# Crop spraying drone, 50 L

## Who needs it
A regional plant protection service treats fields and orchards that tractors can't enter. It buys by tender and compares bids on price, running cost and repair in its own depots. This is a mid-priced working machine, and cost matters at every step.

## What it is
A battery-electric, multi-rotor spraying drone that folds for transport. We plan 2,000 a year.

## Goals
- Carry 50 L of spray liquid, at a take-off mass of 95 kg at most.
- Hover with a full tank for 7 minutes (0.12 h), at about 14 kW.
- Lift at least 1.6 times its full weight, for gusts and hard stops.
- Spray at least 14 L/min, with droplets set in flight from 60 to 400 µm.
- Show the pilot how much liquid is left.

## Transport and handling
- Folded, it fits a van bay of 1.2 m long, 0.9 m wide and 0.95 m high.
- Two people lift it: at most 40 kg without its battery.
- One person changes the battery: at most 15 kg.
- It folds and unfolds by hand, without tools, in gloves. Nothing may fold in flight.
- It can be filled from either side.

## Must fit
- The service's charging sets, 66.6 V nominal.

## Environment
- Pesticides, fertiliser, dust, rain and sun; a hose-down every evening.
- Landings on rough ground, sometimes with a full tank.

## Service
- Depot staff replace any damaged part with hand tools.
- The tank comes out for cleaning.

## Design

**What 95 kg asks of the rotors**

Full weight is 95 × 9.81 = 932 N, so each of four rotors holds 233 N in hover. I size each for 420 N, which is 1.8 times the weight in all. For a rough landing I take twice the weight, or 466 N a foot.

Hover power falls as disc area grows, so I want the largest propellers that will fold. Four of 1,060 mm sweep 3.53 m². Six of 800 mm sweep 3.02 m² and need about 8% more power (√(3.53/3.02)), with a third pair of arms to stow. Six could survive a dead motor and four can't. I chose four for endurance, price and folded size, and the hazard stays open. The flight controller must therefore keep it inside a boundary, as far from people as a dead motor can let it fall.

I set that distance at 50 m, with flight limited to 7 m/s and 10 m above the ground. When a motor dies, the controller stops the other three within 0.2 s. With an empty tank they can add 3 × 420 / 45 × 0.2 = 5.6 m/s by then, and the drone covers 2 m. Thrown at 12.6 m/s from 10 m up, it flies 24 m at most and slides 16 m at a friction of 0.5. With 4 m for wind and position error that makes 46 m. Where the ground falls away, the height counts from its foot and the distance grows. The 0.2 s must be proved on the ground first, and a strip of 50 m beside roads stays unsprayed. The service has yet to be asked about the hazard and the strip.

In hover I expect 10.2 N m at 2,860 rpm per rotor, or 3.05 kW at the shaft, and 51 A from the battery. Four draw about 205 A, which is 13.7 kW at 66.6 V. A 30 Ah pack gives that for 0.12 h with 82% of its charge.

**Tank between the beams, arms on two levels**

A tank slung under a flat frame is the obvious layout. At 280 × 400 mm in plan, 50 L stands 446 mm tall. With 280 mm under it the frame starts at 730 mm, and two levels of arms with a motor on top reach about 1.06 m. The van allows 0.95 m. So the tank drops between two side beams.

The beams slope 12°, low at the rear. Front arms fold back on the upper level, rear arms fold forward beneath them. Both hinge planes lean 7° toward the nose and lie 209 mm apart; a rear motor and its hub rise 120 mm above their tube's axis, so they pass below. The lean pays again when the arms open: the front tubes drop 65 mm to the rotor and the rear ones rise 65 mm, which brings them within 5 mm of one height. It would also tip every rotor 7° forward. Rolling each motor 5° on its tube cuts that to about 3° and leaves sideways leans of about 3°, which cancel left against right. The flight controller must know each axis.

The battery stands upright behind the tank. Its 13.5 kg at 222 mm behind the rotors' centre balances 50 kg of liquid at 63 mm ahead of it. With the tank empty the balance point moves back some 67 mm, and the rear rotors work about 8% harder than average.

**Keeping an arm open under thrust**

At full thrust an arm brings 420 × 0.78 = 328 N m to its hinge. The arm is a bought carbon tube, 50 mm outside with a 2 mm wall. Where it leaves its sleeve the moment is 279 N m, which makes 80 MPa on a section modulus of 3,480 mm³. The 26.5 mm harness hole sits only 184 mm from the rotor, where the moment is 77 N m.

The sleeve turns on a 10 mm stainless pin. If the pin alone took the moment, its two bushes, 56 mm apart, would carry 5.9 kN each. The fork's cheeks, 71 mm apart, would hold the pin with 4.6 kN each, so it bends at its tapped end with about 30 N m. On the 91 mm³ left there that is 330 MPa, above the usual yield of 303 steel, which would leave the pin depending on the lock for a share of the moment. I therefore make it of 17-4PH steel, aged to yield at 1,000 MPa, three times that stress, at a higher price. This is the weakest joint in the frame, and it needs a proof load before the first flight. Fatigue, and the cast ears and cheeks round the pin, have to be worked out before that.

A screwed collar on the tube would be a cheaper lock, but it can be left half tight. I use a hooked lever that draws the sleeve into two rubber buffers and shuts 8° past dead centre, so the load holds it shut. A sprung leaf then drops over a nib on the lever. Folded, each tube snaps into a clip on the beam.

Each arm's moment splits at its bracket. The beam sees about 284 N m at the front tank seat, or 32 MPa in its plain section. The cross member sees 257 N m, about 21 MPa at its cable holes. Both are 6063 extrusions with thick places for tapped holes, so the frame bolts together without welding and a bent piece can be replaced.

**Motors and blades**

The propeller sits straight on a flat outrunner; a reducer would add a wearing part in dust. At 75 rpm/V the motor gives 0.127 N m/A: 80 A a phase in hover, 144 A for 18.4 N m at full thrust. The controller stops at 170 A and 21.5 N m. Full speed, 3,840 rpm, needs 51 V before losses and an estimated 58 V with them, from a pack that I expect to sag to 59 V. That margin is thin.

Two 6002 bearings carry the shaft. The lower one is pressed in under a shoulder and takes the thrust; the upper one slides on a wave washer, so heat can't jam the pair.

Blades are moulded in glass-filled nylon. I estimate a pull of 4.7 kN per blade at full speed, which is 39 MPa on the 12 × 10 mm pivot bush. The neck needs a spin test before anything else is released.

**Spraying**

Nozzles on a boom fix the droplet size by pressure and clog. A spinning disc under each rear rotor sets it by speed, from about 2,100 to 14,000 rpm, and the downwash carries the spray down. Droplet size goes roughly as one over speed, so the slow end is 14,000 × 60/400. At the top speed an 82 mm rim moves at 60 m/s; bringing 8 L/min up to it takes 0.33 N m. The liquid runs through the plate under the motor and cools it.

Two pumps, one per disc, sit under the tank floor. The tank is rotation-moulded polyethylene with a 3 mm wall: 2,000 a year doesn't need a blow mould, and the shape is deep with two necks. It rests on four load cells, which report the liquid left. It lifts out once two hose couplings and one plug are undone.

**Processes at 2,000 a year**

Hinge brackets, sleeves, motor bases, bell caps and controller cases are die-cast in A380 and machined only at seats, mating faces and holes. That asks for draft and even walls. Pods, clamps, pump parts and the power box are moulded. Skids are bent from 25.4 mm aluminium tube on one radius. The avionics tray and the hubs' plates are laser-cut.

**570 A and a wet machine**

At full thrust the rotors draw 570 A. This goes from a blade socket into two copper bars of 22 × 6.35 mm, at 4.1 A/mm², and not through the fuse board. Bars, socket and fuse board sit in a foam-sealed box on the rear cross member. Leads run inside beams and tubes and cross each hinge in a slack loop. Lifting the battery out is the only isolator.

**Assembly and service**

Beams, brackets and cross members are bolted together first, then seats, clips, leg sockets and locks. Avionics and pod bellies follow. Each arm is built on the bench with its controller and motor, and pinned on. The power box is wired and shut, then the covers, skids and atomizers go on. The tank is lowered in, and the blades and battery come last. The covers lift off without a lead attached.

**Against the brief**

The model that follows still lacks the tank straps, the weight saving and the larger tank. All three hold up its release.

- 50 L: not shown. It is 50.1 L to the brim as drawn, but walls that stray 1.5 mm inward take about 1 L. The tank must be drawn larger by that much, then tested by filling.
- Take-off mass 95 kg: missed by calculation. The 45 kg planned for the empty machine leaves nothing to spare, and my piece-by-piece sum is nearer 45.6 kg, which misses by 0.6 kg with 50 L of water. I advise filling to 45 L, or 45 kg of denser fertiliser, until skids, pods and frame have lost at least 0.6 kg between them, and the weight of the tank's straps on top. Which walls can be thinner has to be worked out before the drop test; the tank's can't, or it would swell against the beams.
- 7 minutes at about 14 kW: 13.7 kW for the rotors; to be tested. Sprayer and electronics can add 1.3 kW. That makes 15 kW while spraying, above the brief's figure, and takes 90% of the charge; the pack's maker must say if it may go so low.
- Thrust 1.6 times weight: 1.8 by calculation; to be tested on a sagging pack. It is for seconds only, as the battery socket carries 400 A continuously and 700 A for 10 s.
- 14 L/min: two pumps of 8 L/min; to be tested. Droplets of 60 to 400 µm: to be tested.
- Liquid left: shown by weight; to be tested from empty to full with the straps on, as the tank swells and may change their pull.
- Folded size: met, 1,067 × 812 mm and no more than 830 mm high, in a bay of 1,200 × 900 × 950 mm.
- Mass to lift: met, about 32 kg of 40; battery met, 13.5 kg of 15.
- Folding by hand: met without tools; the use of gloves is to be tested.
- No folding in flight: to be tested. At full thrust the motors' roll (420 × sin 5° × 0.78 = 29 N m) and the rotors' drag (18 N m) push the front arms toward folding. The lever's hook has to be worked out for that, and the hinge pin must pass its proof load.
- Filling from either side: met, with two necks.
- 66.6 V chargers: met in voltage; the plug is to be checked.
- Washing, chemicals, dust and sun: to be tested. The pods only shed water; the flight controller and radio inside are sealed, but the rotor windings are open to the air. Their coating and the bearings' seals must still be specified.
- Rough landing: missed. Only its weight holds the tank on its cells, so a hard bounce can lift it. Two hand-buckled straps from beam to beam must hold it down, with a light pull that is zeroed out of the weight. Their path has to be worked out: the necks fill the middle of the tank's top, an open lid comes down in front of them, and behind them the top falls at 40° or more toward the battery, where a strap would slide off without a moulded groove. The skids' bending has to be worked out too, with one foot landing first. The drop test comes after that.
- Repair with hand tools: missed in part. Bolted parts are changed singly, but a motor base, bell cap, controller saddle or lens with what is glued to it, a tank with its welded collars and a motor mount riveted to its tube are replaced as units. Will the service accept these six as spares?
- Tank out for cleaning: met. With the battery out and the arms open, it lifts straight up after two hoses and one plug are undone. The straps will add two buckles.
- Price and running cost: not costed; both are to be worked out before release.

design.py (build123d, millimetres) builds the pieces and their assembly, and ends with product, the parts list, where each made piece names the folder of its shop programs. Its other words: bodies: what moves as one, the first standing still; joins: how the copies of a body hold; joints: a tree, each at 0 in the pose drawn; stops: copies that meet at the end of a range; followers: pushed along until they touch; cables: drawn only; order: each copy with the way it comes from, and how far; show: about six seconds of the product at work; limbs: a latch, tab or flap that bends as part of its piece; carries: the load of its use; yearly: how many are made in a year; spec: the ratings, loads, sizes and flows of such a product; drives: what moves each axis; tools: tool points with their payload; balances: it walks, flies, swims or balances. Part 1 of 4:

FILE: design.py
"""Folding four-rotor spraying drone, 50 L, standing on its skids with arms and blades folded. Nose toward +x."""

import functools
import math
from collections import defaultdict
from typing import NamedTuple

from build123d import *


# ---------------------------------------------------------------- sizes: truss
TRUSS_X, TRUSS_Z = -43, 522  # the truss is point-symmetric about this centre
BEAM_SLOPE = 12
HINGE_TILT = 7  # both hinge planes lean toward the nose
SKEW = BEAM_SLOPE + HINGE_TILT
HINGE_S, HINGE_Y = 321, 200  # fold pins: along the beams from the centre, and across
BEAM_Y, BEAM_W, BEAM_H = 170, 20, 65  # outer face, width, depth
BEAM_WEB, BEAM_FLANGE = 2, 4
RAIL_T, RAIL_W, RAIL_DEPTH = 22, 10, 8  # two ribs inside the outer web take the screws
BRACKET_BOLTS, BRACKET_DOWELS, DOWEL_D = (5, -78), (-12, -62), 5  # along the beam from a fold pin
DOWEL_SLOT = 1  # the second dowel of each bracket stands in a slot, so much longer than it is wide
CROSS_X, CROSS_Z = 368, 60  # cross members from the truss centre
CROSS_W, CROSS_H, CROSS_WALL, CROSS_CORNER = 66, 56, 2, 12
PORT_X, PORT_Z = 26.5, 21  # screws in the cross member's corners
WELL_Y, SHELF_Y = 94, 68  # screws of the pods, and of the tray and the power box
CROSS_WAY_Y, CROSS_WAY_D, BEAM_WAY_Y, BEAM_WAY_D, CELL_WAY_Y, CELL_WAY_D = 124, 32, 156, 22, 157, 7  # cable holes
CLIP_S, CLIP_W, CLIP_SCREW, CLIP_BACK = 110, 32, 25, 34
CLIP_WALL, CLIP_MOUTH = 8.5, 41.5
SEAT_XS, SEAT_L, SEAT_W, SEAT_H, SEAT_SCREW, SEAT_IN, SEAT_WEB = (-141, 124), 52, 28, 27, 35, 4.5, 5.5
CELL_H, DIMPLE, CELL_WAY = 21, 5, 48
BATTERY_X, BATTERY_L, BATTERY_Y, BATTERY_Z = -265, 120, 146, (304, 605)
GUIDE_W, GUIDE_T, GUIDE_H, GUIDE_LEAD = 42, 10.6, 106, 4  # battery guides
LATCH_W, LATCH_H, LATCH_OUT, STRIKE = 18, 9, 5, 42  # the pack's latch bolts, and the upper edge of their windows in the guides

# ---------------------------------------------------------------- sizes: fold and lock
SPLAY, FOLD = 3.3, 127  # folded arms point slightly outward; they swing this far
OVERDRAW = 0.15  # and this much further, into the buffers, while the lever passes dead centre
OPEN = 180 - SPLAY - FOLD  # unfolded arm against the drone's length
ARM_OFFSET, ARM_L = 36, 780  # tube axis beside the pin; pin to rotor
TUBE_D, TUBE_WALL, TUBE_FROM, TUBE_TO = 50, 2, 28, 822
SEAT_Y = 24  # face of the bracket's plate, inboard of the pin
STOP_X, STOP_Z, STOP_H = 55, 28.5, 0.5  # two buffers in it hold the unfolded arm this far off the plate
BUFFER, BUFFER_SQUEEZE = (18, 5.5, 4), 0.7  # rubber of 80 Shore A, 260 N each
BACK_Y = HINGE_Y - BEAM_Y
FORK_IN, FORK_OUT, FORK_X = 32, 38.5, (-54, 106)
PIN_D, BUSH_D, EAR_Z = 10, 12, 31  # pin and bushes
SLEEVE_D, SLEEVE_X, SLEEVE_BORE = 58, (-18, 116), TUBE_D + 0.06
TUBE_SCREW_X, TUBE_SCREW_BOSS = 38, 31  # a screw from each side enters the tube's wall, and leaves its bore free
PINCH_AT, PINCH_Z = (103, 72), 8
CATCH_AT, CATCH_D = (75, 75), 8  # the pin that the lever hooks behind
LOCK_AT, LOCK_D, LOCK_HUB = (96, 13), 6, 31.7  # pivot of the lever
LOCK_PARKED, LOCK_OPEN, PAST_CENTRE = -135, -10, 8  # headings of the lever in the bracket; how far it shuts past dead centre
DETENT_R, DETENT_GAP, DETENT_DEPTH = 9.5, 0.15, 0.65  # the lever's cam, the plunger's nose off it, the ball in a notch
PLUNGER_L, PLUNGER_BALL, PLUNGER_STROKE = 15, 3.5, 1  # ball plunger M6
LEVER_HALF, NIB_X, NIB_H = 23, 54, 3  # the nib on the lever's edge, which the safety catch drops over
LEAF_T, LEAF_W, LEAF_GAP, LEAF_Y, LEAF_SCREW = 0.46, 16, 0.6, 60, 4.5  # safety catch, and its screws on the sleeve
LEAF_ROOT, LEAF_LIFT, LEAF_BEND, LEAF_R, LEAF_TAB = 5, 8, 25, 2, 9  # where it leaves its seat, how far it lifts over the nib, and its tab

# ---------------------------------------------------------------- sizes: landing gear
SKID_D, SKID_WALL, SKID_R = 25.4, 1.6, 75
SOCKET_X, SOCKET_SCREW, SOCKET_FLANGE, SOCKET_L, SOCKET_DEPTH = 22, 46, 6, 62, 54
SOCKET_BOLTS = (-36, -52)
FOOT_D, FOOT_L, FOOT_X, FOOT_BORE = 38, 46, 346, SKID_D - 0.6
FOOT_YS, ARCH_IN, ARCH_X, ARCH_Z, RAMP_X = {1: 302, -1: 282}, 28, 157, 136, 297
KNEE, TOE_X, HEEL_X = (496, 266, 178), 430, -490
LEG_DROP = {1: 100, -1: 102}  # first bend below each socket's flange
TEE_FROM_ARCH, TEE_BRANCH, TEE_WALL, TEE_SCREW, TEE_EAR = 56, 42, 4, 23, 4.4

# ---------------------------------------------------------------- sizes: motor unit, about the tube's axis at the rotor
ROLL = 5
MOUNT_X, MOUNT_D, MOUNT_TOP, MOUNT_RAIL, MOUNT_BORE = (-48, 55), 57, 34, 5, TUBE_D + 0.1
RIVET_XS, RIVET_D = (-2, 15), 3.2  # two blind rivets on each side set the mount's place and roll on the tube
MOTOR_DOWELS = [(0, -28), (0, 28)]
LUG_Y, LUG_Z, LUG_END, LUG_SCREWS, LUG_SCREW_Z = 6.5, -40, 22, (-38, -11, 16), -34
SLOT_XS, SLOT_W, SLOT_Y = (-18, 31), 8, 22
HOSE_X, HOSE_WAY_D, CAP_SCREW_X = 33.5, 18, 49
MOTOR_SCREWS = [(x, y) for x in (-25, 25) for y in (-32.5, 32.5)]
MOTOR_D, STATOR_D, STATOR_BORE, STATOR_Z, STATOR_H = 120, 111, 72, 21, 22  # heights from the mount's top
TEETH, POLES, AIR_GAP, MAGNET_T, YOKE_D = 36, 42, 0.5, 2.5, 117
RING_Z, CAP_Z = (20, 50), (46, 52, 56, 56.5)  # cap: spigot, roof, top, hub pad
SHAFT_D, BEARING_D, BEARING_W, BEARING_ZS = 15, 32, 9, (10, 34)  # two 6002 bearings
# Both have clearance C3. The lower one carries the thrust and is pressed in; the upper one slides in its seat, on a wave washer
BEARING_SEAT, FLOATING_SEAT, WAVE_H, VENTS = BEARING_D - 0.01, BEARING_D + 0.02, 1.6, 18
HUB_SCREWS = [(x, y) for x in (-14, 14) for y in (-14, 14)]
HUB_LOW, HUB_TOP, HUB_W, PILOT_D = 7.94, 3.42, 42, 20
BLADE_PIVOT, BLADE_ROOT, ROOT_D = 45, 10, 42
PIVOT_D, BLADE_BUSH_D, WASHER_T, SPRING_H = 12, 14, 1.5, 1.3  # steel sleeve, bush, thrust washers, and a disc spring of 1.6 as fitted
HUB_GAP = BLADE_ROOT + 2 * WASHER_T + SPRING_H
BLADE_FOLDS, BLADE_SWINGS = (97, 90), (208.5, 197.5)  # inner and outer blade: to the spread position, and on to the hub's spacers
# along the blade, leading edge, trailing edge, pitch, thickness
BLADE_ROWS = [(10, 16, -16, 0, 9.2), (30, 19.5, -22, 5, 10.2), (60, 22.5, -33, 16, 8.2), (100, 25, -53, 21, 6.2), (145, 26, -59, 19, 5),
              (200, 24, -54, 16, 4.4),
              (270, 20, -44, 13, 4), (350, 16, -34, 10.5, 3.4), (420, 11, -25, 8.5, 2.8), (465, 6, -18, 7.5, 2.2), (485, 1, -12, 7, 1.8)]
ESC_X, ESC_L, ESC_W, ESC_Z, ESC_H, ESC_WALL = -138, 120, 54, 29, 28, 2.5
ESC_EARS = [(x, y) for x in (-26, 26) for y in (-33, 33)]
ESC_NOSE, ESC_WAY_X, ESC_SPIGOT, HARNESS_SOCKET_D = 16, -46, 26, 21
ESC_BOARD, ESC_T, ESC_BOARD_SCREWS = (126, 46), 2, [(x, y) for x in (-57, -14.5, 42.5) for y in (-19.7, 19.7)]  # from the board's middle
ESC_SUPPLY, ESC_PHASE_XS, ESC_SIGNAL = ((-54, 4.5), (-54, -4.5)), (-1.8, 14.8, 31.4), (-56, 12.4)  # leads on the board
THERMAL_PAD, THERMAL_PADS, THERMAL_SQUEEZE = (45, 15, 2), [(13.5, -13.5), (13.5, 13.5)], 0.5  # one behind each row of switches
ESC_HEADROOM, ESC_GASKET_T, ESC_GROOVE = 3.2, 2, 1.4  # between the board and the roof, for the soldered ends of leads; foam and its groove

# ---------------------------------------------------------------- sizes: atomizer, below the tube's axis
ATOMIZER_X, KNUCKLE_Z = -10, -78
STALK_Z, STALK_R = (-66, -150, -182, -186), 11.6  # top, neck, shoulder, flange
BARREL_L, BARREL_D, BARREL_PCD = 60, 50, 54
MANIFOLD_T, VALVE_X, FEED_X, DISC_D = 12, 38, 15, 82
MANIFOLD_Z = STALK_Z[3] - BARREL_L
DISC_Z = MANIFOLD_Z - MANIFOLD_T - 10
SPINDLE_D, SPINDLE_H, SPINDLE_SCREW, VALVE_SCREW, PORT_D = 45, 58, 12.5, 8.5, 6  # motor and valve on the manifold, and the ports, which pass 8 L/min

# ---------------------------------------------------------------- sizes: tank and pumps
TANK_WALL, TANK_R, TANK_PARTING = 3, 12, 655
NECK_X, NECK_Y, NECK_L, NECK_W, NECK_R, NECK_TOP = 4, 112, 203, 99, 28, 790
MOUTH_L, MOUTH_W, MOUTH_R, NECK_BLEND = 176, 72, 15, 6
COLLAR_Z, LID_Z, LID_H, LID_WALL = (-13, 2), 4.8, 16, 2.5  # from the neck's top
LID_PIN, LID_OPEN = (-115, 9), 197  # the hinge is at the front; open, the lid lies on the tank's nose, clear of the battery
LID_PIN_L, LID_LUG = 40, 4  # the lid's lugs stand at the pin's ends, the collar's just inside them
BREATHER_X = -60  # air comes in here as the pumps draw
FLOOR_X, FLOOR_Z, FLOOR_SLOPE, HEEL_ALONG = 66, 283, 24, -224
SCALE_X, SCALE_PITCH, TICK_W, TICK_DEPTH = 70, 11, 1.6, 0.6  # the level scale's ticks end at this x
OUTLET_D, INLET_WAY_D, SENSOR_WAY_D = 21.5, 20, 16  # holes for the suction filter and for the grommets of the pumps and the level switch
PUMP_Z, PUMP_Y, PUMP_D, CHAMBER_D, CASING_L = -44, 19, 60, 40, 22  # inside of the pumps
PUMP_SCREW_R, PUMP_FOOT, PUMP_FOOT_X, NOZZLE = 26.5, 32, 36, (-32, -11, 14)
METER_X, METER_SCREW, METER_Y, COUPLING_X, PLUG_Z = -168, 26, 33, -227, -20

# ---------------------------------------------------------------- sizes: pods
POD_WALL, POD_R, SEAM_GAP = 2.4, 4, 0.25
FRONT_SEAM, REAR_SEAM = 640, 456
NOTCH_YS = {1: 143, -1: 145.5}  # inner faces of the notches, at the seam
CONE_X, CONE_Y, CONE_TOP = 269, 140, 724
SOCKET_AT, SOCKET_DECK, SOCKET_TOP, SOCKET_PLAN, POLE_Y = -355, 548, 570, (24, 76), 25  # socket under the battery's plug
CONTACT = (18, 4, 16)  # its blades
HANDS = {"right": -1, "left": 1}
# The sealed power box on the rear cross member, and all that is in it
BOX_X, BOX_Y, BOX_H, BOX_WALL, BOX_FLOOR = (-39, 71.5), 58, 46, 3.5, 2.5
BOX_SCREWS, BOX_LID_T, LID_SKIRT, LINER_T, LINER_GAP = [(x, y) for x in (-33.5, 66) for y in (-52.5, 52.5)], 2.5, 4, 3, 2
ENTRY_X, ENTRY_T, ENTRY_POCKET, ENTRY_Y, ENTRY_SILL = (-28, 33), 5, 3.6, 53, 8  # foam blocks through which the cables leave
VOLTS, PDB_SIZE, PDB_T, PDB_X, PDB_LIFT, STANDOFF_H = 66.6, (101, 86), 1.6, 16.5, 9, 16
BAR_X, BAR_W, BAR_T, BAR_FEET, LUG_SPOT, LUG_RISE = (-34.3, 66), 22, 6.35, (-29.3, 34.8), 5.5, 6
POLES_Y = {"plus": POLE_Y, "minus": -POLE_Y}
LEAD_XS = {"plus": {1: -19.5, -1: -6.5}, "minus": {1: 19.5, -1: 6.5}}  # of the front and the rear arms' leads
SIGNAL_XS, SIGNAL_Z = {"atomizer": -18, "arm": -6.7, "cell": 2.2, "radar": 11.7, "bundle": 23.6}, 14  # bundle: the tank's on the left, the trunk on the right
LEAD_D, PHASE_D, CORD_D, SIGNAL_D, THIN_D, HOSE_D = 6.5, 5.5, 5, 3.5, 2.5, 10
SIGNAL_DS = {"atomizer": CORD_D, "arm": SIGNAL_D, "cell": THIN_D, "radar": SIGNAL_D, "bundle": CORD_D}
# corners of the facets (x, y, z), at the centres of their edge radius; each has its mirror image
FRONT_RIM = [(426, 174, FRONT_SEAM), (438, 163, FRONT_SEAM), (487, 57, FRONT_SEAM)]
FRONT_SHOULDER = FRONT_RIM + [(487, 57, FRONT_SEAM + 2.5), (120, 175.5, 600), (400, 175.5, 600), (120, 174, FRONT_SEAM), (120, 172, 664),
                              (423, 172, 664), (434, 161, 665), (478, 55, 679), (325, 116, 694), (120, 120, 699)]
FRONT_HUMP = [(200, 128, 660), (400, 100, 660), (462, 44, 660), (200, 58, 738), (348, 56, 717), (462, 44, 685)]
FRONT_SCOOP = [(130, 196, 664), (366, 196, 664), (290, 126, 681), (130, 126, 681), (130, 104, 714), (300, 104, 714), (404, 196, 694), (130, 196, 694)]
FRONT_BELLY = FRONT_RIM + [(254, 174, FRONT_SEAM), (256, 171, 536), (408, 171, 556), (418, 160, 553), (414, 132, 540), (258, 138, 517),
                           (432, 52, 536), (258, 52, 510)]
FRONT_HOLLOW = [(0, 210, 590), (135, 210, 590), (200, 133, 590), (237, 57, 590), (0, 216, 760), (140, 216, 760), (208, 136, 760), (245, 58, 760)]
REAR_RIM = [(-527, 56, REAR_SEAM), (-488, 148, REAR_SEAM), (-470, 174, REAR_SEAM)]
REAR_SHOULDER = REAR_RIM + [(-250, 174, REAR_SEAM), (-526, 55, 475), (-486, 146, 477), (-463, 172, 506), (-266, 170, 546), (-298, 167, 566),
                            (-385, 164, 547), (-496, 58, 516)]
REAR_HUMP = [(-502, 56, 490), (-484, 100, 490), (-378, 130, 490), (-499, 52, 521), (-436, 55, 553), (-381, 56, 578)]
REAR_BELLY = REAR_RIM + [(-336, 174, REAR_SEAM), (-451, 171, 402), (-338, 171, 400), (-456, 140, 369), (-340, 140, 352),
                         (-478, 56, 364), (-340, 56, 345)]

COVE = 1.2  # inside corners of the stiff mouldings: half their usual wall
SHUT_LEAN = 3  # edges along which a mould's halves shut on each other lean so far from the pull
PITCH = {3: 0.5, 4: 0.7, 5: 0.8, 6: 1, 8: 1.25, 10: 1.5, 24: 2}
X, Y, Z = Vector(1, 0, 0), Vector(0, 1, 0), Vector(0, 0, 1)
ACROSS = Plane((0, 0, 0), x_dir=X, z_dir=-Y)  # sketch (x, z), heights toward -y
ENDWISE = Plane((0, 0, 0), x_dir=Y, z_dir=X)  # sketch (y, z), heights toward +x
CUT, KEEP = Mode.SUBTRACT, Mode.INTERSECT


# ================================================================ features
def tan(angle):
    return math.tan(math.radians(angle))


def turned(x, y, angle):
    c, s = math.cos(math.radians(angle)), math.sin(math.radians(angle))
    return x * c - y * s, x * s + y * c


def outline(*corners):
    """A sketch through (x, y) corners; a third number rounds that corner."""
    face = Face(Wire.make_polygon([c[:2] for c in corners]))
    if face.normal_at().Z < 0:
        face = Face(Wire.make_polygon([c[:2] for c in corners[::-1]]))
    for corner in corners:
        if corner[2:] and corner[2]:
            face = face.fillet_2d(corner[2], [face.vertices().sort_by_distance(corner[:2])[0]])
    return face


def span(x0, x1, y0, y1, r=0):
    return outline((x0, y0, r), (x1, y0, r), (x1, y1, r), (x0, y1, r))


def oblong(length, width, r=0, x=0, y=0):
    return span(x - length / 2, x + length / 2, y - width / 2, y + width / 2, r)


def disc(d, x=0, y=0):
    return Face(Wire.make_circle(d / 2, Plane((x, y, 0))))


def both_sides(*half):
    """Corners on +x, and their mirror images."""
    return [*half, *((-c[0], *c[1:]) for c in half[::-1])]


def around(face, count, start=0):
    return [face.rotate(Axis.Z, start + 360 * k / count) for k in range(count)]


def pad(sketch, z0, z1, draft=0, on=Plane.XY, mode=Mode.ADD):
    """Extrudes from z0 to z1, narrowing by the draft as it leaves z0."""
    way = on.z_dir * math.copysign(1, z1 - z0)
    faces = [on.offset(z0) * f.face() for f in (sketch if isinstance(sketch, list) else [sketch])]
    return extrude([-f if draft and f.normal_at().dot(way) > 0 else f for f in faces], amount=abs(z1 - z0), dir=way, taper=draft, mode=mode)


def spin(*profile, at=(0, 0, 0), mode=Mode.ADD):
    """Revolves an (r, z) profile about an upright axis."""
    return revolve(Pos(at) * (ACROSS * outline(*profile)), Axis(at, Z), mode=mode)


def rod(start, way, d, length, d_end=None):
    plane = Plane(Vector(start), z_dir=Vector(way))
    return Solid.make_cylinder(d / 2, length, plane) if d_end is None else Solid.make_cone(d / 2, d_end / 2, length, plane)


def gate_flat(x):
    # a flat on a round rim, where the gate is cut off
    pad(span(x, x + 5, -20, 20), -300, 300, mode=CUT)


def facets(corners, radius, sides=(1, -1), less=()):
    """The faceted body round the corners and their mirror images, less these hollows, grown by the radius that rounds its edges."""
    core = ConvexPolyhedron([(x, side * y, z) for x, y, z in corners for side in sides], mode=Mode.PRIVATE).solid()
    return (core.cut(*less).solid() if less else core).offset_3d([], radius, kind=Kind.ARC)


def inside_corners(piece):
    """The edges at which two faces meet in a notch."""
    meeting, corners = defaultdict(list), ShapeList()
    for face in piece.faces():
        for edge in face.edges():
            meeting[edge].append(face)
    for edge, faces in meeting.items():
        a, b = (face.normal_at(edge @ 0.5) for face in (faces[0], faces[-1]))
        if a.get_angle(b) > 20 and a.cross(b).dot(edge % 0.5) < 0:
            corners.append(edge)
    return corners


class Bore(NamedTuple):
    at: tuple
    along: Vector
    d: float
    depth: float
    thread: float = 0  # tapped so deep; equal to the depth where it goes through
    sink: float = 0
    ream: bool = False
    blind: bool = False


def drill(bores):
    tools = []
    for b in bores:
        core = b.d - PITCH[b.d] if b.thread else b.d
        rim = [(b.sink / 2, 0), (b.d / 2, (b.sink - b.d) / 2)] if b.sink else [(b.d / 2, 0)]
        step = [(b.d / 2, b.thread), (core / 2, b.thread)] if 0 < b.thread < b.depth else []
        foot = [(core / 2, b.depth), (0, b.depth + 0.3 * core)] if step or b.blind else [(b.d / 2, b.depth), (0, b.depth)]
        tools.append(Plane(Vector(b.at), z_dir=b.along) * Solid.revolve(ACROSS * outline((0, 0), *rim, *step, *foot), 360, Axis.Z))
    add(tools, mode=CUT)


def tapped(bores):
    """The threads of these holes, as the product lists them."""
    return [{"male": False, "d": b.d, "pitch": PITCH[b.d], "from": list(b.at), "to": list(Vector(b.at) + b.along * b.thread)}
            for b in bores if b.thread]


def mirrored(piece, about):
    with BuildPart() as other:
        add(piece)
        mirror(about=about, mode=Mode.REPLACE)
    return other.part


def flipped(bores, about):
    """The holes of the mirrored piece."""
    flip = lambda v: Vector(v) - about.z_dir * (2 * Vector(v).dot(about.z_dir))
    return [b._replace(at=tuple(flip(b.at)), along=flip(b.along)) for b in bores]


# ================================================================ truss
def along_beam(x):
    return (x - TRUSS_X) / math.cos(math.radians(BEAM_SLOPE))


def beam_height(x, t=0):
    """Height at x of the line that runs t above the beam's middle."""
    return TRUSS_Z + (x - TRUSS_X) * tan(BEAM_SLOPE) + t / math.cos(math.radians(BEAM_SLOPE))


PIN_X, PIN_Z = turned(HINGE_S, 0, BEAM_SLOPE)
BEAM_END = along_beam(TRUSS_X + CROSS_X - CROSS_W / 2 - 1)
BEAM_OUTLINE = span(0, BEAM_W, -BEAM_H / 2, BEAM_H / 2, 1)
_rail = [(BEAM_WEB, RAIL_T - RAIL_W / 2 - 3), (RAIL_DEPTH, RAIL_T - RAIL_W / 2), (RAIL_DEPTH, BEAM_H / 2 - BEAM_FLANGE),
         (BEAM_W - BEAM_WEB, BEAM_H / 2 - BEAM_FLANGE)]
BEAM_VOID = outline(*((y, z, 0.8) for y, z in _rail), *((y, -z, 0.8) for y, z in _rail[::-1]))
GUIDE_SCREW = RAIL_T / math.cos(math.radians(BEAM_SLOPE))
GUIDE_SPOTS = [(along_beam(BATTERY_X) + t * tan(BEAM_SLOPE), t) for t in (-RAIL_T, RAIL_T)]
SEAT_SS = [along_beam(x) + BEAM_H / 2 * tan(BEAM_SLOPE) for x in SEAT_XS]
BEAM_BORES = [
    *(Bore((end * (HINGE_S + s), 0, t), Y, 6, RAIL_DEPTH + 3, RAIL_DEPTH + 3) for end in (1, -1) for s in BRACKET_BOLTS for t in (-RAIL_T, RAIL_T)),
    *(Bore((end * (HINGE_S + s), 0, end * RAIL_T), Y, DOWEL_D - 0.02, RAIL_DEPTH, sink=DOWEL_D + 0.6, ream=True) for end in (1, -1) for s in BRACKET_DOWELS),
    *(Bore((end * CLIP_S + s, 0, t), Y, 4, RAIL_DEPTH + 3, RAIL_DEPTH + 3) for end in (1, -1) for s in (-CLIP_SCREW, CLIP_SCREW)
      for t in (-RAIL_T, RAIL_T)),
    *(bore for s, t in GUIDE_SPOTS for bore in (Bore((s, 0, t), Y, 5, RAIL_DEPTH + 3, RAIL_DEPTH + 3), Bore((s, BEAM_W, t), -Y, 5.5, BEAM_WEB + 1))),
    *(Bore((s + k, SEAT_IN, BEAM_H / 2), -Z, 4, 11.5, 9) for s in SEAT_SS for k in (-SEAT_SCREW, SEAT_SCREW)),
    *(Bore((s + k, BEAM_Y - CELL_WAY_Y, BEAM_H / 2), -Z, CELL_WAY_D, BEAM_FLANGE + 1) for s, k in zip(SEAT_SS, (-CELL_WAY, CELL_WAY))),
]


@functools.cache
def make_side_beam_right():
    with BuildPart() as beam:
        pad(BEAM_OUTLINE - BEAM_VOID, -BEAM_END - 20, BEAM_END + 20, on=ENDWISE)
        lean = BEAM_H * tan(BEAM_SLOPE)  # the ends stand upright
        pad(outline((-BEAM_END - lean, -BEAM_H), (BEAM_END - lean, -BEAM_H), (BEAM_END + lean, BEAM_H), (-BEAM_END + lean, BEAM_H)), 1, -BEAM_W - 1,
            on=ACROSS, mode=KEEP)
        drill(BEAM_BORES)
    return beam.part


def make_side_beam_left():
    return mirrored(make_side_beam_right(), Plane.XY)


CROSS_OUTLINE = oblong(CROSS_W, CROSS_H, 2)
_w, _h = CROSS_W / 2 - CROSS_WALL, CROSS_H / 2 - CROSS_WALL
_corner = [(_w, _h - CROSS_CORNER, 1), (_w - CROSS_CORNER + 3, _h - CROSS_CORNER + 3, 3), (_w - CROSS_CORNER, _h, 1)]
CROSS_VOID = outline(*both_sides(*((x, -z, r) for x, z, r in _corner[::-1]), *_corner))
PORTS = [(x, z) for x in (-PORT_X, PORT_X) for z in (-PORT_Z, PORT_Z)]
CROSS_BORES = [
    *(Bore((x, side * BEAM_Y, z), -Y * side, 6, 21, 17) for side in (1, -1) for x, z in PORTS),
    *(Bore((x, y, up * CROSS_H / 2), -Z * up, 4, 15, 15) for x in (-PORT_X, PORT_X) for y, up in ((-WELL_Y, 1), (WELL_Y, 1), (-WELL_Y, -1),
        (WELL_Y, -1), (-SHELF_Y, 1), (SHELF_Y, 1))),
    *(Bore((0, side * CROSS_WAY_Y, CROSS_H / 2), -Z, CROSS_WAY_D, CROSS_H) for side in (1, -1)),
    *(Bore((CROSS_W / 2, side * BEAM_WAY_Y, 0), -X, BEAM_WAY_D, CROSS_W) for side in (1, -1)),
]


def make_cross_member():
    with BuildPart() as member:
        pad(CROSS_OUTLINE - CROSS_VOID, -BEAM_Y, BEAM_Y, on=ACROSS)
        drill(CROSS_BORES)
    return member.part


BRACKET_SCREWS = [turned(s, t, SKEW) for s in BRACKET_BOLTS for t in (-RAIL_T, RAIL_T)] + [turned(CROSS_X - PIN_X + x, CROSS_Z - PIN_Z + z,
        HINGE_TILT) for x, z in PORTS]
WINDOW_X = CROSS_X - PIN_X - 2
DOWEL_SPOTS, DOWEL_SEAT = [turned(s, RAIL_T, SKEW) for s in BRACKET_DOWELS], DOWEL_D + 0.02
BRACKET_BORES = [
    Bore((0, 0, FORK_OUT), -Z, PIN_D, 2 * FORK_OUT, sink=PIN_D + 1, ream=True),
    *(Bore((*LOCK_AT, up * FORK_OUT), -Z * up, LOCK_D, 9, sink=LOCK_D + 0.8, ream=True) for up in (1, -1)),
    *(Bore((x, 0, up * FORK_OUT), -Z * up, 6, 10, 10) for x in (-SOCKET_SCREW, SOCKET_SCREW) for up in (1, -1)),
    *(Bore((x, SEAT_Y, z), Y, 6.6, BACK_Y - SEAT_Y, sink=13.5) for x, z in BRACKET_SCREWS),
    Bore((DOWEL_SPOTS[0][0], BACK_Y, DOWEL_SPOTS[0][1]), -Y, DOWEL_SEAT, BACK_Y - SEAT_Y, sink=DOWEL_D + 1, ream=True),
    Bore((LOCK_AT[0], BACK_Y, 0), -Y, 6, BACK_Y - SEAT_Y, BACK_Y - SEAT_Y),
]
BUFFER_FLOOR = SEAT_Y - STOP_H - BUFFER_SQUEEZE + BUFFER[2]


def dowel_slot(hand=1):
    """Points at the first dowel. hand: -1 in the left bracket."""
    x, z = DOWEL_SPOTS[1]
    with BuildSketch(mode=Mode.PRIVATE) as slot:
        with Locations((x, hand * z)):
            SlotCenterToCenter(DOWEL_SLOT, DOWEL_SEAT, hand * SKEW)
    return slot.face()


@functools.cache
def make_hinge_bracket_right(cast=False):
    """Origin on the fold pin, x along the drone, y inboard. One dowel places it on the beam, and the other, in a slot, only sets its angle."""
    x0, x1 = FORK_X
    edge, tail = FORK_OUT + 0.8, BRACKET_BOLTS[1] - 10
    with BuildPart() as bracket:
        pad([span(x0, x1, FORK_IN - 0.1, edge), span(x0, x1, -edge, 0.1 - FORK_IN)], -BACK_Y, 15, 0.6, on=ACROSS)
        pad(outline((x0, BACK_Y), (x0, -8, 6), (-14, -14, 20), (14, -14, 20), (54, -8, 8), (70, 3, 12), (x1, 3, 8), (x1, BACK_Y)), -50, 50, mode=KEEP)
        pad(outline((x1, -edge), (x1, edge), (x0, edge), (x0 - 6, 13), (*turned(tail, 32, SKEW), 6), (*turned(tail, -32, SKEW), 6), (x0, -52.4, 6),
                    (x0 + 14, -edge)), -BACK_Y, -SEAT_Y, 0.6, on=ACROSS)
        pad(oblong(30, 30, 9, WINDOW_X), -BACK_Y, -SEAT_Y, -3, on=ACROSS, mode=CUT)
        pad(oblong(30.2, 30.2, 9.1, WINDOW_X), -SEAT_Y - 2, -SEAT_Y, -35, on=ACROSS, mode=CUT)  # flared, so that the harness slides over it
        pad([oblong(BUFFER[0] + 2, BUFFER[1] + 0.8, 1, STOP_X, z) for z in (-STOP_Z, STOP_Z)], -BUFFER_FLOOR, -SEAT_Y, -2, on=ACROSS, mode=CUT)
        if not cast:
            pad([span(x0 - 5, x1 + 5, FORK_OUT, 45), span(x0 - 5, x1 + 5, -45, -FORK_OUT)], 0.5 - SEAT_Y, 20, on=ACROSS, mode=CUT)
            pad(dowel_slot(), -BACK_Y, -SEAT_Y, on=ACROSS, mode=CUT)
            drill(BRACKET_BORES)
    return bracket.part


def make_hinge_bracket_left(cast=False):
    return mirrored(make_hinge_bracket_right(cast), Plane.XY)


def make_arm_buffer():
    with BuildPart() as buffer:
        pad(oblong(*BUFFER[:2], 1), 0, BUFFER[2])
    return buffer.part


PIN_HEAD, PIN_L = (15, 2.5), 2 * FORK_OUT - 0.2
PIN_BORE = Bore((0, 0, -PIN_L), Z, 5, 17, 13)
PIN_PROFILE = [(0, PIN_HEAD[1]), (PIN_HEAD[0] / 2 - 1, PIN_HEAD[1]), (PIN_HEAD[0] / 2, PIN_HEAD[1] - 1), (PIN_HEAD[0] / 2, 0), (PIN_D / 2 - 0.015, 0),
               (PIN_D / 2 - 0.015, 0.8 - PIN_L), (PIN_D / 2 - 0.815, -PIN_L), (0, -PIN_L)]


def make_hinge_pin():
    with BuildPart() as pin:
        spin(*PIN_PROFILE)
        drill([PIN_BORE])
    return pin.part


def catch_from_lock():
    """The catch pin of the unfolded arm, seen from the lever's pivot: distance and heading."""
    x, y = turned(*CATCH_AT, -OPEN)
    return math.hypot(x - LOCK_AT[0], y - LOCK_AT[1]), math.degrees(math.atan2(y - LOCK_AT[1], x - LOCK_AT[0]))


LOCK_SHUT = -OPEN
LEVER_BORE = Bore((0, 0, LOCK_HUB), -Z, LOCK_D + 0.1, 2 * LOCK_HUB)
NIB_Y = (4.6, 7.5)


def make_lock_lever(cast=False):
    """Its hook rides up the catch pin and draws the arm into the buffers, with 310 N on the pin and 45 N on the lever. Past centre the pin meets
    the hook's throat, so the load pulls the lever shut, and the safety catch drops over a nib. A ball plunger holds it parked or open, and nowhere
    between. If the lever lies shut when the arm comes, the pin lifts it by the ramp on the hook's back."""
    reach, heading = catch_from_lock()
    seat, throat = (c + CATCH_D / 2 for c in turned(reach, 0, PAST_CENTRE))
    hook = [(*turned(x, y, heading - LOCK_SHUT - PAST_CENTRE), r) for x, y, r in (
        (12, throat + 0.1, 0), (seat, throat + 0.1, 1), (seat, -0.6, 2), (seat + 2.6, -4.2, 0.5), (seat + 11, 4.2, 2))]
    root = DETENT_R - DETENT_DEPTH - PLUNGER_BALL / 2 * (math.sqrt(2) - 1)
    notches = [outline((root, 0), (root + 2, -2), (root + 2, 2)).rotate(Axis.Z, 90 - setting) for setting in (LOCK_OPEN, LOCK_PARKED)]
    stop = math.degrees(math.asin((SEAT_Y - LOCK_AT[1]) / 14))
    stops = [outline(turned(5, 0, a), turned(14, 0, a), turned(13, 0, a + way * 16), turned(5, 0, a + way * 60))
             for a, way in ((stop - LOCK_OPEN, -1), (180 - stop - LOCK_PARKED, 1))]
    blade = outline((2, 2), (2, 7), (12, 7, 8), (30, 0.3, 4), (42, 7, 10), (70, 10, 0.8), (70, 6, 0.8), (41, 1.8, 4), *hook[::-1], (6, 2))
    with BuildPart() as lever:
        for up in (1, -1):
            pad(disc(14.5), 0, up * LOCK_HUB, 1)
            pad(blade, 0, up * LEVER_HALF, 1)
            nib = pad(outline((NIB_Y[0], up * LEVER_HALF), (NIB_Y[1], up * LEVER_HALF), (NIB_Y[1] - 0.05, up * (LEVER_HALF + NIB_H)),
                              (NIB_Y[1] - 1, up * (LEVER_HALF + NIB_H))), NIB_X - 5, NIB_X + 5, on=ENDWISE, mode=Mode.PRIVATE)
            add(nib & pad(oblong(6, 30, 0, NIB_X), up * LEVER_HALF, up * LOCK_HUB, 2, mode=Mode.PRIVATE))
            pad(outline((29.4, -10.6, 0.8), (34, -9, 1), (36.6, -0.2, 0.8), (31.6, -3.2, 1)), up * 2, up * LEVER_HALF, -1, mode=CUT)
            pad(stops, 0, up * 8, 1.5)
            pad(disc(2 * DETENT_R), 0, up * 3, 1.5)
            pad(notches, 0, up * 3, -1.5, mode=CUT)
            add(rod((0, 0, 0), Z * up, 4.4, LOCK_HUB, 5.6), mode=CUT)
        if not cast:
            drill([LEVER_BORE])
    return lever.part


LOCK_ON_SLEEVE = turned(*LOCK_AT, OPEN)  # the lever's pivot, seen from the unfolded sleeve
LEAF_X, LEAF_Z = LOCK_ON_SLEEVE[0] + NIB_X, LEVER_HALF + LEAF_GAP
LEAF_EDGE = LOCK_ON_SLEEVE[1] + NIB_Y[1] + 0.5 - LEAF_Y  # of its window, from its screws
LEAF_KNEE, LEAF_WINDOW = LEAF_EDGE + 3, span(-4.5, 4.5, LEAF_EDGE - 6.5, LEAF_EDGE, 0.8)


def leaf_blank(end, r):
    return outline((-LEAF_W / 2, -4.5, 1.5), (LEAF_W / 2, -4.5, 1.5), (LEAF_W / 2, end, r), (-LEAF_W / 2, end, r))


def make_safety_catch():
    """A leaf on the sleeve, whose window drops over the shut lever's nib. A thumb on its tab lifts it with 8 N."""
    bend = Axis((0, LEAF_KNEE, LEAF_T + LEAF_R), X)
    with BuildPart() as leaf:
        pad(leaf_blank(LEAF_KNEE, 0) - LEAF_WINDOW - [disc(3.2, x) for x in (-LEAF_SCREW, LEAF_SCREW)], 0, LEAF_T)
        revolve(leaf.faces().sort_by(Axis.Y)[-1], bend, LEAF_BEND)
        tab = outline((-LEAF_W / 2, LEAF_KNEE), (LEAF_W / 2, LEAF_KNEE), (LEAF_W / 2, LEAF_KNEE + LEAF_TAB, 5), (-LEAF_W / 2, LEAF_KNEE + LEAF_TAB, 5))
        add(pad(tab, 0, LEAF_T, mode=Mode.PRIVATE).rotate(bend, LEAF_BEND))
    return leaf.part


CLIP_T = (HINGE_S - CLIP_S) * tan(SKEW)  # the folded tube passes this far above the beam's middle
CLIP_Y = HINGE_Y + ARM_OFFSET / math.cos(math.radians(SPLAY)) + math.hypot(HINGE_S - CLIP_S, CLIP_T) * tan(SPLAY)
CLIP_H = CLIP_Y - CLIP_BACK - BEAM_Y
CLIP_RELIEF = [(33, 0), (45, 30, 3), (CLIP_T + 80, 32), (CLIP_T + 80, -20), (33, -20)]  # room for the tank's overhang


def clip_pyramid(wall, r):
    foot = span(wall - 19.5, 19.5 - wall, 2.5 * wall - 32, CLIP_T + 22 - wall, r)
    top = span(wall - 17, 17 - wall, CLIP_T - 19 - 0.3 * wall, CLIP_T + 19 - wall, r)
    return loft([foot, Pos(0, 0, CLIP_H - 1.3 * wall) * top], ruled=True, mode=Mode.PRIVATE).solid()


def make_clip_bracket():
    """A hollow pyramid on the beam's outer face: x along the beam, y toward the arm, z outboard."""
    with BuildPart() as bracket:
        add(clip_pyramid(0, 4))
        pad(span(-31, 31, -BEAM_H / 2, 31, 3), 0, 3, 1)  # the flange runs round the toe, so that the slope ends in no feather edge
        fillet(inside_corners(bracket.part).filter_by(Plane.XY), COVE)
        hollow = clip_pyramid(2.5, 0)
        add(hollow.fillet(1.5, hollow.edges().filter_by(lambda edge: edge.center().Z > 1)), mode=CUT)
        pad(disc(9, 0, CLIP_T), CLIP_H - 1, CLIP_H - 13, 1)
        fillet(inside_corners(bracket.part).filter_by(GeomType.CIRCLE), COVE)
        pad(outline(*CLIP_RELIEF), -40, 40, on=ENDWISE, mode=CUT)
        add(rod((0, CLIP_T, CLIP_H), -Z, 3.5, 13, 3.2), mode=CUT)
        drill([Bore((x, y, 3), -Z, 4.5, 3) for x in (-CLIP_SCREW, CLIP_SCREW) for y in (-RAIL_T, RAIL_T)])
    return bracket.part


CLIP_BORE = Bore((0, 4 - CLIP_BACK, 0), -Y, 4.5, 4)


def make_arm_clip():
    """A C of hard TPU, 74 Shore D, open toward +y. It holds 135 N, which is 40 N at the motor; a sudden 0.5 g across the arm pulls 115 N."""
    lip = CLIP_MOUTH / 2
    lips = [outline((s * lip, 12), (s * lip, 15), (s * 33, 27, 1), (s * 37.5, 22.5, 1), (s * 30.5, 12)) for s in (1, -1)]
    section = disc(TUBE_D + 2 * CLIP_WALL) + span(-11, 11, -CLIP_BACK, -20, 1) - span(-40, 40, 13, 40) + lips - disc(TUBE_D)
    with BuildPart() as clip:
        pad(section.face(), -CLIP_W / 2, CLIP_W / 2)
        add(rod(CLIP_BORE.at, Y, 8.6, 6, 8.9), mode=CUT)
        drill([CLIP_BORE])
    return clip.part


def make_tank_seat(cast=False):
    """A webbed wedge on the beam's top edge that holds a load cell level."""
    with BuildPart() as seat:
        for up in (1, -1):
            pad(SEAT_OUTLINE, 0, up * SEAT_W / 2, 0.6, on=ACROSS)
            pad(SEAT_VOID, SEAT_WEB + up * 1.5, up * SEAT_W / 2, -1.5, on=ACROSS, mode=CUT)
        if not cast:
            add(Rot(0, -BEAM_SLOPE, 0) * Solid.make_box(100, 40, 5, Plane((-50, -20, -5))), mode=CUT)
            drill(SEAT_BORES)
    return seat.part


_foot = lambda s, t: turned(s, t, BEAM_SLOPE)
_toe, _half = SEAT_SCREW + 5.5, SEAT_L / 2
SEAT_OUTLINE = outline(_foot(-_toe, 0.3), _foot(4 - _toe, -0.5), _foot(_toe - 4, -0.5), _foot(_toe, 0.3), _foot(_toe, 4),
                       (_half, _half * tan(BEAM_SLOPE) + 4.1), (_half, SEAT_H, 2), (-_half, SEAT_H, 2),
                       (-_half, 4.1 - _half * tan(BEAM_SLOPE)), _foot(-_toe, 4))
SEAT_VOID = outline((3 - _half, 3.5 - (_half - 3) * tan(BEAM_SLOPE), 2), (_half - 3, 3.5 + (_half - 3) * tan(BEAM_SLOPE), 2),
                    (_half - 3, SEAT_H - 6.5, 2), (3 - _half, SEAT_H - 6.5, 2))
SEAT_UP = Vector(-tan(BEAM_SLOPE), 0, 1).normalized()
SEAT_FEET = [(_foot(s, 4)[0], 0, _foot(s, 4)[1]) for s in (-SEAT_SCREW, SEAT_SCREW)]
SEAT_BORES = [Bore((0, 0, SEAT_H), -Z, 6, 9, 9), *(Bore(p, -SEAT_UP, 4.5, 5) for p in SEAT_FEET)]
GUIDE_TOP = 52


def make_battery_guide():
    """A rail on the beam's inner face, z toward the battery. The pack's shoulder rests on its top end, and its latch bolt shoots into the window."""
    window = span(-LATCH_W / 2 - 1.5, LATCH_W / 2 + 1.5, STRIKE - LATCH_H - 1.5, STRIKE, 1.5)
    with BuildPart() as guide:
        pad(outline((-GUIDE_W / 2, GUIDE_TOP - GUIDE_H, 4), (GUIDE_W / 2, GUIDE_TOP - GUIDE_H, 4), (GUIDE_W / 2, GUIDE_TOP - 14),
                    (GUIDE_W / 2 - 5, GUIDE_TOP, 2),
                    (5 - GUIDE_W / 2, GUIDE_TOP, 2), (-GUIDE_W / 2, GUIDE_TOP - 14)), 0, GUIDE_T, 1)
        pad(outline((GUIDE_TOP - GUIDE_LEAD, GUIDE_T), (GUIDE_TOP + 1, GUIDE_T), (GUIDE_TOP + 1, GUIDE_T - GUIDE_LEAD - 1)), -GUIDE_W, GUIDE_W,
            on=ENDWISE, mode=CUT)
        room = outline(*both_sides((18, GUIDE_TOP - GUIDE_H + 3, 1.5), (18, STRIKE - LATCH_H - 4.5, 1.5)))
        ribs = [oblong(2.2, 2 * GUIDE_H), *(oblong(GUIDE_W, 2.2, 0, 0, y) for y in (-GUIDE_SCREW, 0, GUIDE_SCREW)), *(disc(12.6, 0, y)
                for y in (-GUIDE_SCREW, GUIDE_SCREW))]
        pad(list((room - ribs).faces()), 0, GUIDE_T - 3.4, 1, mode=CUT)
        pad(span(-11, 11, STRIKE + 3.5, GUIDE_TOP - 3.5, 1), 0, GUIDE_T - 4.5, 1, mode=CUT)
        pad([outline((k * 13, STRIKE - LATCH_H - 2, 1), (k * 18, STRIKE - LATCH_H - 2, 1), (k * 18, GUIDE_TOP - 14), (k * 15.5, STRIKE + 3, 1), (k * 13, STRIKE + 3, 1))
             for k in (1, -1)], 0, GUIDE_T - 3.4, 1, mode=CUT)
        pad(window, 0, GUIDE_T, 0.6, mode=CUT)
        drill([Bore((0, y, GUIDE_T), -Z, 5.5, GUIDE_T, sink=11.3) for y in (-GUIDE_SCREW, GUIDE_SCREW)])
    return guide.part


# ================================================================ landing gear
SOCKET_BORES = [Bore((SOCKET_X, -17.6, z), Y, 5.5, 35.2) for z in SOCKET_BOLTS]
SOCKET_BORE_D = SKID_D + 0.3


def socket_pad(z):
    """Half the width over the bolt pads, which narrow with their draft."""
    return 17.8 + z * tan(0.6)


def make_leg_socket(cast=False):
    """Under a hinge bracket, origin on the fold pin."""
    half = SOCKET_SCREW + 8
    with BuildPart() as socket:
        pad(oblong(2 * half, 35, 7), 0, -SOCKET_FLANGE, 1)
        pad(disc(34.4, SOCKET_X), 0, -SOCKET_L, 0.8)
        pad([span(-half + 4, half - 4, y - 1.9, y + 1.9) for y in (-11.5, 11.5)], -1, -SOCKET_L + 4, 0.7)
        pad([outline((-60, -6), (-40, -6), (SOCKET_X - 22, -70), (-60, -70)), outline((60, -6), (half - 4, -6), (SOCKET_X + 17, -70), (60, -70))],
            -20, 20, on=ACROSS, mode=CUT)
        pad(oblong(12, 2 * socket_pad(0), 0, SOCKET_X), 0, -SOCKET_L + 2, 0.6)
        add(rod((SOCKET_X, 0, -SOCKET_L), Z, SOCKET_BORE_D - 0.7, SOCKET_DEPTH, SOCKET_BORE_D - 1.8), mode=CUT)
        add(rod((SOCKET_X, 0, -SOCKET_L), Z, SOCKET_BORE_D + 2.5, 4, SOCKET_BORE_D - 1.5), mode=CUT)  # lead-in
        add(rod((SOCKET_X, 0, 0), -Z, 24, SOCKET_L - SOCKET_DEPTH - 3.5, 23), mode=CUT)
        add([rod((x, 0, 0), -Z, d, SOCKET_FLANGE, d + 0.3) for x, d in ((-SOCKET_SCREW, 6.6), (0, 5.5), (SOCKET_SCREW, 6.6))], mode=CUT)
        if not cast:
            add(rod((SOCKET_X, 0, -SOCKET_L), Z, SOCKET_BORE_D, SOCKET_DEPTH), mode=CUT)
            drill(SOCKET_BORES)
    return socket.part


def pin_centre(end, side):
    return Vector(TRUSS_X + end * PIN_X, side * HINGE_Y, TRUSS_Z + end * PIN_Z)


def socket_place(end, side):
    return Pos(pin_centre(end, side)) * Rot(0, HINGE_TILT, 0) * Pos(0, 0, -FORK_OUT)


def point(place, *at):
    return (place * Pos(*at)).position


def way(place, direction=Z):
    return point(place, *direction) - place.position


def skid_corners(side):
    """The centre line from the rear socket over both feet to the front socket."""
    top = lambda end, drop: point(socket_place(end, side), SOCKET_X, 0, -drop)
    low = lambda end, x: Vector(x, side * FOOT_YS[end], FOOT_D / 2)
    arch = lambda end: Vector(end * ARCH_X, side * (FOOT_YS[end] - ARCH_IN), ARCH_Z)
    home = SOCKET_L - SOCKET_DEPTH
    return [top(-1, home), top(-1, LEG_DROP[-1]), low(-1, HEEL_X), low(-1, -RAMP_X), arch(-1), arch(1), low(1, RAMP_X), low(1, TOE_X),
            Vector(KNEE[0], side * KNEE[1], KNEE[2]), top(1, LEG_DROP[1]), top(1, home)]


def skid_bores(side):
    return [Bore(tuple(point(socket_place(end, side), SOCKET_X, -SKID_D / 2, z)), Y, 5.5, SKID_D) for end in (1, -1) for z in SOCKET_BOLTS]


def skid(side):
    corners = skid_corners(side)
    with BuildPart() as tube:
        here, ring = corners[0], disc(SKID_D) - disc(SKID_D - 2 * SKID_WALL)
        with BuildLine() as path:
            for a, b, c in zip(corners, corners[1:], corners[2:]):
                into, out = (b - a).normalized(), (c - b).normalized()
                back = SKID_R * tan(into.get_angle(out) / 2)
                Line(here, b - into * back)
                TangentArc(b - into * back, here := b + out * back, tangent=into)
            Line(here, corners[-1])
        sweep(Plane(corners[0], z_dir=corners[1] - corners[0]) * ring, path.line)
        drill(skid_bores(side))
    return tube.part


def make_skid_right():
    return skid(-1)


def make_skid_left():
    return skid(1)


def ramp(end, side):
    """Where a T clamp sits on the skid's arch, and the way down the slope."""
    corners = skid_corners(side)
    top, bottom = (corners[5], corners[6]) if end > 0 else (corners[4], corners[3])
    down = (bottom - top).normalized()
    return top + down * TEE_FROM_ARCH, down


TEE_ANGLE = ramp(1, 1)[1].get_angle(-Y)


def cross_tube_length(end):
    """Its ends butt on the skids."""
    return math.floor(2 * (ramp(end, 1)[0].Y - SKID_D / 2 / tan(min(TEE_ANGLE, 180 - TEE_ANGLE) / 2)) * 2) / 2


def cross_tube(end):
    with BuildPart() as tube:
        pad(disc(SKID_D) - disc(SKID_D - 2 * SKID_WALL), -cross_tube_length(end) / 2, cross_tube_length(end) / 2)
    return tube.part


def make_cross_tube_front():
    return cross_tube(1)


def make_cross_tube_rear():
    return cross_tube(-1)


TEE_GAP = 0.8
TEE_SCREWS = [(k * TEE_SCREW / math.sin(math.radians(TEE_ANGLE)) + TEE_SCREW / tan(TEE_ANGLE), TEE_SCREW) for k in (-1, 1)]


def tee_ends():
    """The drafted prism that trims a half's three ends."""
    (xa, _), (xb, _) = TEE_SCREWS
    tip = [turned(TEE_BRANCH, k * 19, TEE_ANGLE) for k in (-1, 1)]
    return pad(outline((xa - 5.5, -20), (xb + 5.5, -20), (xb + 5.5, TEE_SCREW + 6), *tip, (xa - 5.5, TEE_SCREW + 6)), TEE_GAP / 2, 20, 3, mode=Mode.PRIVATE)

@functools.cache
def make_t_clamp_a():
    """Half of a T clamp: the skid along x, the cross tube toward +y. The halves stay apart, so that they squeeze."""
    branch, d = Vector(*turned(1, 0, TEE_ANGLE)), SKID_D + 2 * TEE_WALL
    (xa, _), (xb, _) = TEE_SCREWS
    with BuildPart() as half:
        add([rod((-40, 0, 0), X, d, 80), rod(branch * 2, branch, d - 0.6, 50)])
        for x, out in ((xa - 1.5, -1), (xb + 1.5, 1)):  # a bead round each end
            revolve(outline((x, 0), (x, d / 2 - 0.5), (x + out, d / 2 + 1.1), (x + out * 6, d / 2 + 1.1), (x + out * 6, 0)), Axis.X)
        pad(outline((xb + 5, 5), (xb + 5, TEE_SCREW + 3, 4), turned(TEE_BRANCH - 5, -15, TEE_ANGLE), turned(TEE_BRANCH - 5, 15, TEE_ANGLE),
                    (xa - 5, TEE_SCREW + 3, 4), (xa - 5, 5)), 0, TEE_EAR, 2)
        add(tee_ends(), mode=KEEP)
        add([rod((-40, 0, 0), X, SKID_D, 80), rod(branch * 2, branch, SKID_D, 50)], mode=CUT)
        drill([Bore((x, y, 20), -Z, 4.5, 20) for x, y in TEE_SCREWS])
    return half.part


def make_t_clamp_b():
    return mirrored(make_t_clamp_a(), Plane.XY)


def make_foot():
    with BuildPart() as foot:
        spin((FOOT_BORE / 2, -FOOT_L / 2), (FOOT_D / 2 - 0.4, -FOOT_L / 2, 4), (FOOT_D / 2, 0), (FOOT_D / 2 - 0.4, FOOT_L / 2, 4),
             (FOOT_BORE / 2, FOOT_L / 2))
    return foot.part


# ================================================================ arm
LEAF_SEAT = Pos(LEAF_X, LEAF_Y, -LEAF_Z) * Rot(0.6, 0, 0) * Rot(0, 180, 0)  # on a drafted face of the sleeve
SLEEVE_BORES = [
    Bore((0, 0, EAR_Z), -Z, BUSH_D, 2 * EAR_Z, sink=BUSH_D + 0.8, ream=True),
    Bore((0, 0, -EAR_Z), Z, BUSH_D - 1, 1, sink=BUSH_D + 0.8),
    Bore((*CATCH_AT, 31.5), -Z, CATCH_D, 63, sink=CATCH_D + 1.2, ream=True),
    *(Bore((TUBE_SCREW_X, ARM_OFFSET + out * TUBE_SCREW_BOSS, 0), -Y * out, 5, 7, 7) for out in (1, -1)),
    *(Bore(tuple(point(LEAF_SEAT, x, 0, 0)), way(LEAF_SEAT, -Z), 3, 10, 7.5) for x in (-LEAF_SCREW, LEAF_SCREW)),
    Bore((*PINCH_AT, PINCH_Z), -Z, 5.5, PINCH_Z),
    Bore((*PINCH_AT, 0), -Z, 5, PINCH_Z + 1, PINCH_Z + 1),
]
EAR_REACH = 11  # the ears are faced this far from the pin
MOUTH_CORE, SEAT_CORE = (49, 47.8), (48.1, 49.7)  # both cores as cast, from the pin outward


def scarf(y):
    """x of the sleeve's slanted mouth."""
    return (y * math.cos(math.radians(OPEN)) - SEAT_Y + STOP_H) / math.sin(math.radians(OPEN))


def make_root_sleeve(cast=False):
    """Origin on the fold pin, the tube along x."""
    x0, x1 = SLEEVE_X
    middle, (cx, cy) = ACROSS.offset(-ARM_OFFSET), CATCH_AT
    with BuildPart() as sleeve:
        for out in (1, -1):
            pad([span(-20, 86, z - 3.1, z + 3.1) for z in (-28.6, 28.6)], 0, out * 50, 0.6, on=middle)
        pad(outline((-13, -13, 12), (9, -13, 12), (42, 12), (83, 24, 5), (85, ARM_OFFSET), (cx + 8, cy + 8, 7), (cx - 9, cy + 8, 7), (cx - 13, 60),
                    (46, 65), (-19, 66), (-19, 14)), -40, 40, mode=KEEP)
        for out in (1, -1):
            pad([span(x - 1.7, x + 1.7, -27, 27) for x in (16, 27, 41)], 0, out * 23 if out > 0 else -28, 1, on=middle)
        add(rod((x0, ARM_OFFSET, 0), X, SLEEVE_D, x1 - x0))
        pad([span(57, 72, z - 1.2, z + 1.2) for z in (-13, -6.5, 0, 6.5, 13)], -20, -30.5, 1.5, on=middle)
        pad(span(PINCH_AT[0] - 9, PINCH_AT[0] + 9, -PINCH_Z - 0.07, PINCH_Z + 0.07, 2), -24, ARM_OFFSET - PINCH_AT[1] - 6.5, 0.6, on=middle)
        for out in (1, -1):
            pad(disc(12, TUBE_SCREW_X), out * 24, out * TUBE_SCREW_BOSS, 2, on=middle)
        seats = [oblong(6.2, 12, 1, LEAF_X + x, 6 - LEAF_Z) for x in (-LEAF_SCREW, LEAF_SCREW)]  # of the safety catch
        pad(seats, -LEAF_Y, -LEAF_Y - LEAF_ROOT, 0.6, on=ACROSS)
        pad(seats, -LEAF_Y, -LEAF_Y + 12, -0.6, on=ACROSS)
        pad(span(88, x1 + 2, -1.9, 1.9, 1.2), -44, -22, 1, on=middle, mode=CUT)
        pad(outline((x0, -20), (x0, 15.6), (scarf(15.6), 15.6), (scarf(80), 80), (-40, 80), (-40, -20)), -40, 40, mode=CUT)
        add(rod((x0 - 1, ARM_OFFSET, 0), X, MOUTH_CORE[0], TUBE_FROM - x0 + 1, MOUTH_CORE[1]), mode=CUT)
        add(rod((TUBE_FROM, ARM_OFFSET, 0), X, SEAT_CORE[0], x1 - TUBE_FROM, SEAT_CORE[1]), mode=CUT)
        add(rod((x1, ARM_OFFSET, 0), -X, TUBE_D + 2, 2.6, TUBE_D - 1), mode=CUT)  # lead-in
        if not cast:
            add(rod((TUBE_FROM, ARM_OFFSET, 0), X, SLEEVE_BORE, x1 - TUBE_FROM), mode=CUT)
            pad([span(-25, 50, EAR_Z, 40), span(-25, 50, -40, -EAR_Z)], 20, -EAR_REACH, on=ACROSS, mode=CUT)
            drill(SLEEVE_BORES)
    return sleeve.part


_rail = [(17, 20), (21, 18), (21, MOUNT_TOP - MOUNT_RAIL, 2), (38.5, MOUNT_TOP - MOUNT_RAIL, 1), (38.5, MOUNT_TOP, 1), (17, MOUNT_TOP, 1)]
MOUNT_SECTION = (disc(MOUNT_D) + [outline(*((s * c[0], *c[1:]) for c in _rail)) for s in (1, -1)] + span(-LUG_Y, LUG_Y, LUG_Z, -26, 1.5)).face()
MOUNT_BORES = [
    *(Bore((x, y, MOUNT_TOP), -Z, 4.5, MOUNT_RAIL) for x, y in MOTOR_SCREWS),
    *(Bore((x, -LUG_Y, LUG_SCREW_Z), Y, 4.5, 2 * LUG_Y) for x in LUG_SCREWS),
    *(Bore((CAP_SCREW_X, side * MOUNT_D / 2, 0), -Y * side, 3.2, 6) for side in (1, -1)),
    *(Bore((x, side * MOUNT_D / 2, 0), -Y * side, RIVET_D + 0.1, 6) for x in RIVET_XS for side in (1, -1)),
    *(Bore((x, y, MOUNT_TOP), -Z, 2.98, MOUNT_RAIL, sink=3.6, ream=True) for x, y in MOTOR_DOWELS),
    Bore((HOSE_X, 0, -32), Z, HOSE_WAY_D, 12),
]
LUG_CUT_Z, SLIT = -28.7, 3


def make_motor_mount():
    with BuildPart() as mount:
        pad(MOUNT_SECTION - disc(MOUNT_BORE) - span(-SLIT / 2, SLIT / 2, -50, 0), *MOUNT_X, on=ENDWISE)
        pad([oblong(SLOT_W, 8, 0, x, side * (SLOT_Y + 4)) for x in SLOT_XS for side in (1, -1)], -24, 24, mode=CUT)
        pad(outline((LUG_END, -50), (LUG_END, LUG_CUT_Z, 4), (70, LUG_CUT_Z), (70, -50)), -10, 10, on=ACROSS, mode=CUT)
        drill(MOUNT_BORES)
    return mount.part


PLUG_L = 11
END_CAP_BORES = [Bore((0, side * TUBE_D / 2, CAP_SCREW_X - MOUNT_X[1]), -Y * side, 2.4, 9.5) for side in (1, -1)]


def make_end_cap(cast=False):
    """Lens over the navigation light, z outward, x down."""
    with BuildPart() as cap:
        # a round groove at the plug's root lets the rim seat on the mount
        spin((0, 11), (17, 11, 3), (23, 3, COVE), (27.4, 3), (27.5, 0), (26.4, 0), (26.3, 0.7, 0.6), (24.9, 0.7, 0.6), (24.75, -PLUG_L), (22.2, -PLUG_L),
             (22, 0.5, 2), (15.5, 8.5, 2), (0, 8.5))
        pad((span(25, 36, -12, 12, 4) - disc(53.6)).face(), 0, 3, 1)
        for side in (1, -1):  # ribs for the screws
            rib = pad(outline(*((side * y, z) for y, z in ((17, 8), (22.8, 1), (22.8, -PLUG_L), (17.3, -PLUG_L)))), -5, 5, on=ENDWISE,
                      mode=Mode.PRIVATE)
            add(rib & pad(oblong(6, 60), 9, -PLUG_L - 1, 0.6, mode=Mode.PRIVATE))
        fillet(inside_corners(cap.part).filter_by(lambda edge: edge.center().X < 20), COVE)
        pad([span(x - 0.9, x + 0.9, -11, 11, 0.6) for x in (-10, -3.3, 3.3, 10)], 10.5, 13, 3)
        fillet(inside_corners(cap.part).group_by(Axis.Z)[-1], 0.6)
        if not cast:
            drill(END_CAP_BORES)
    return cap.part
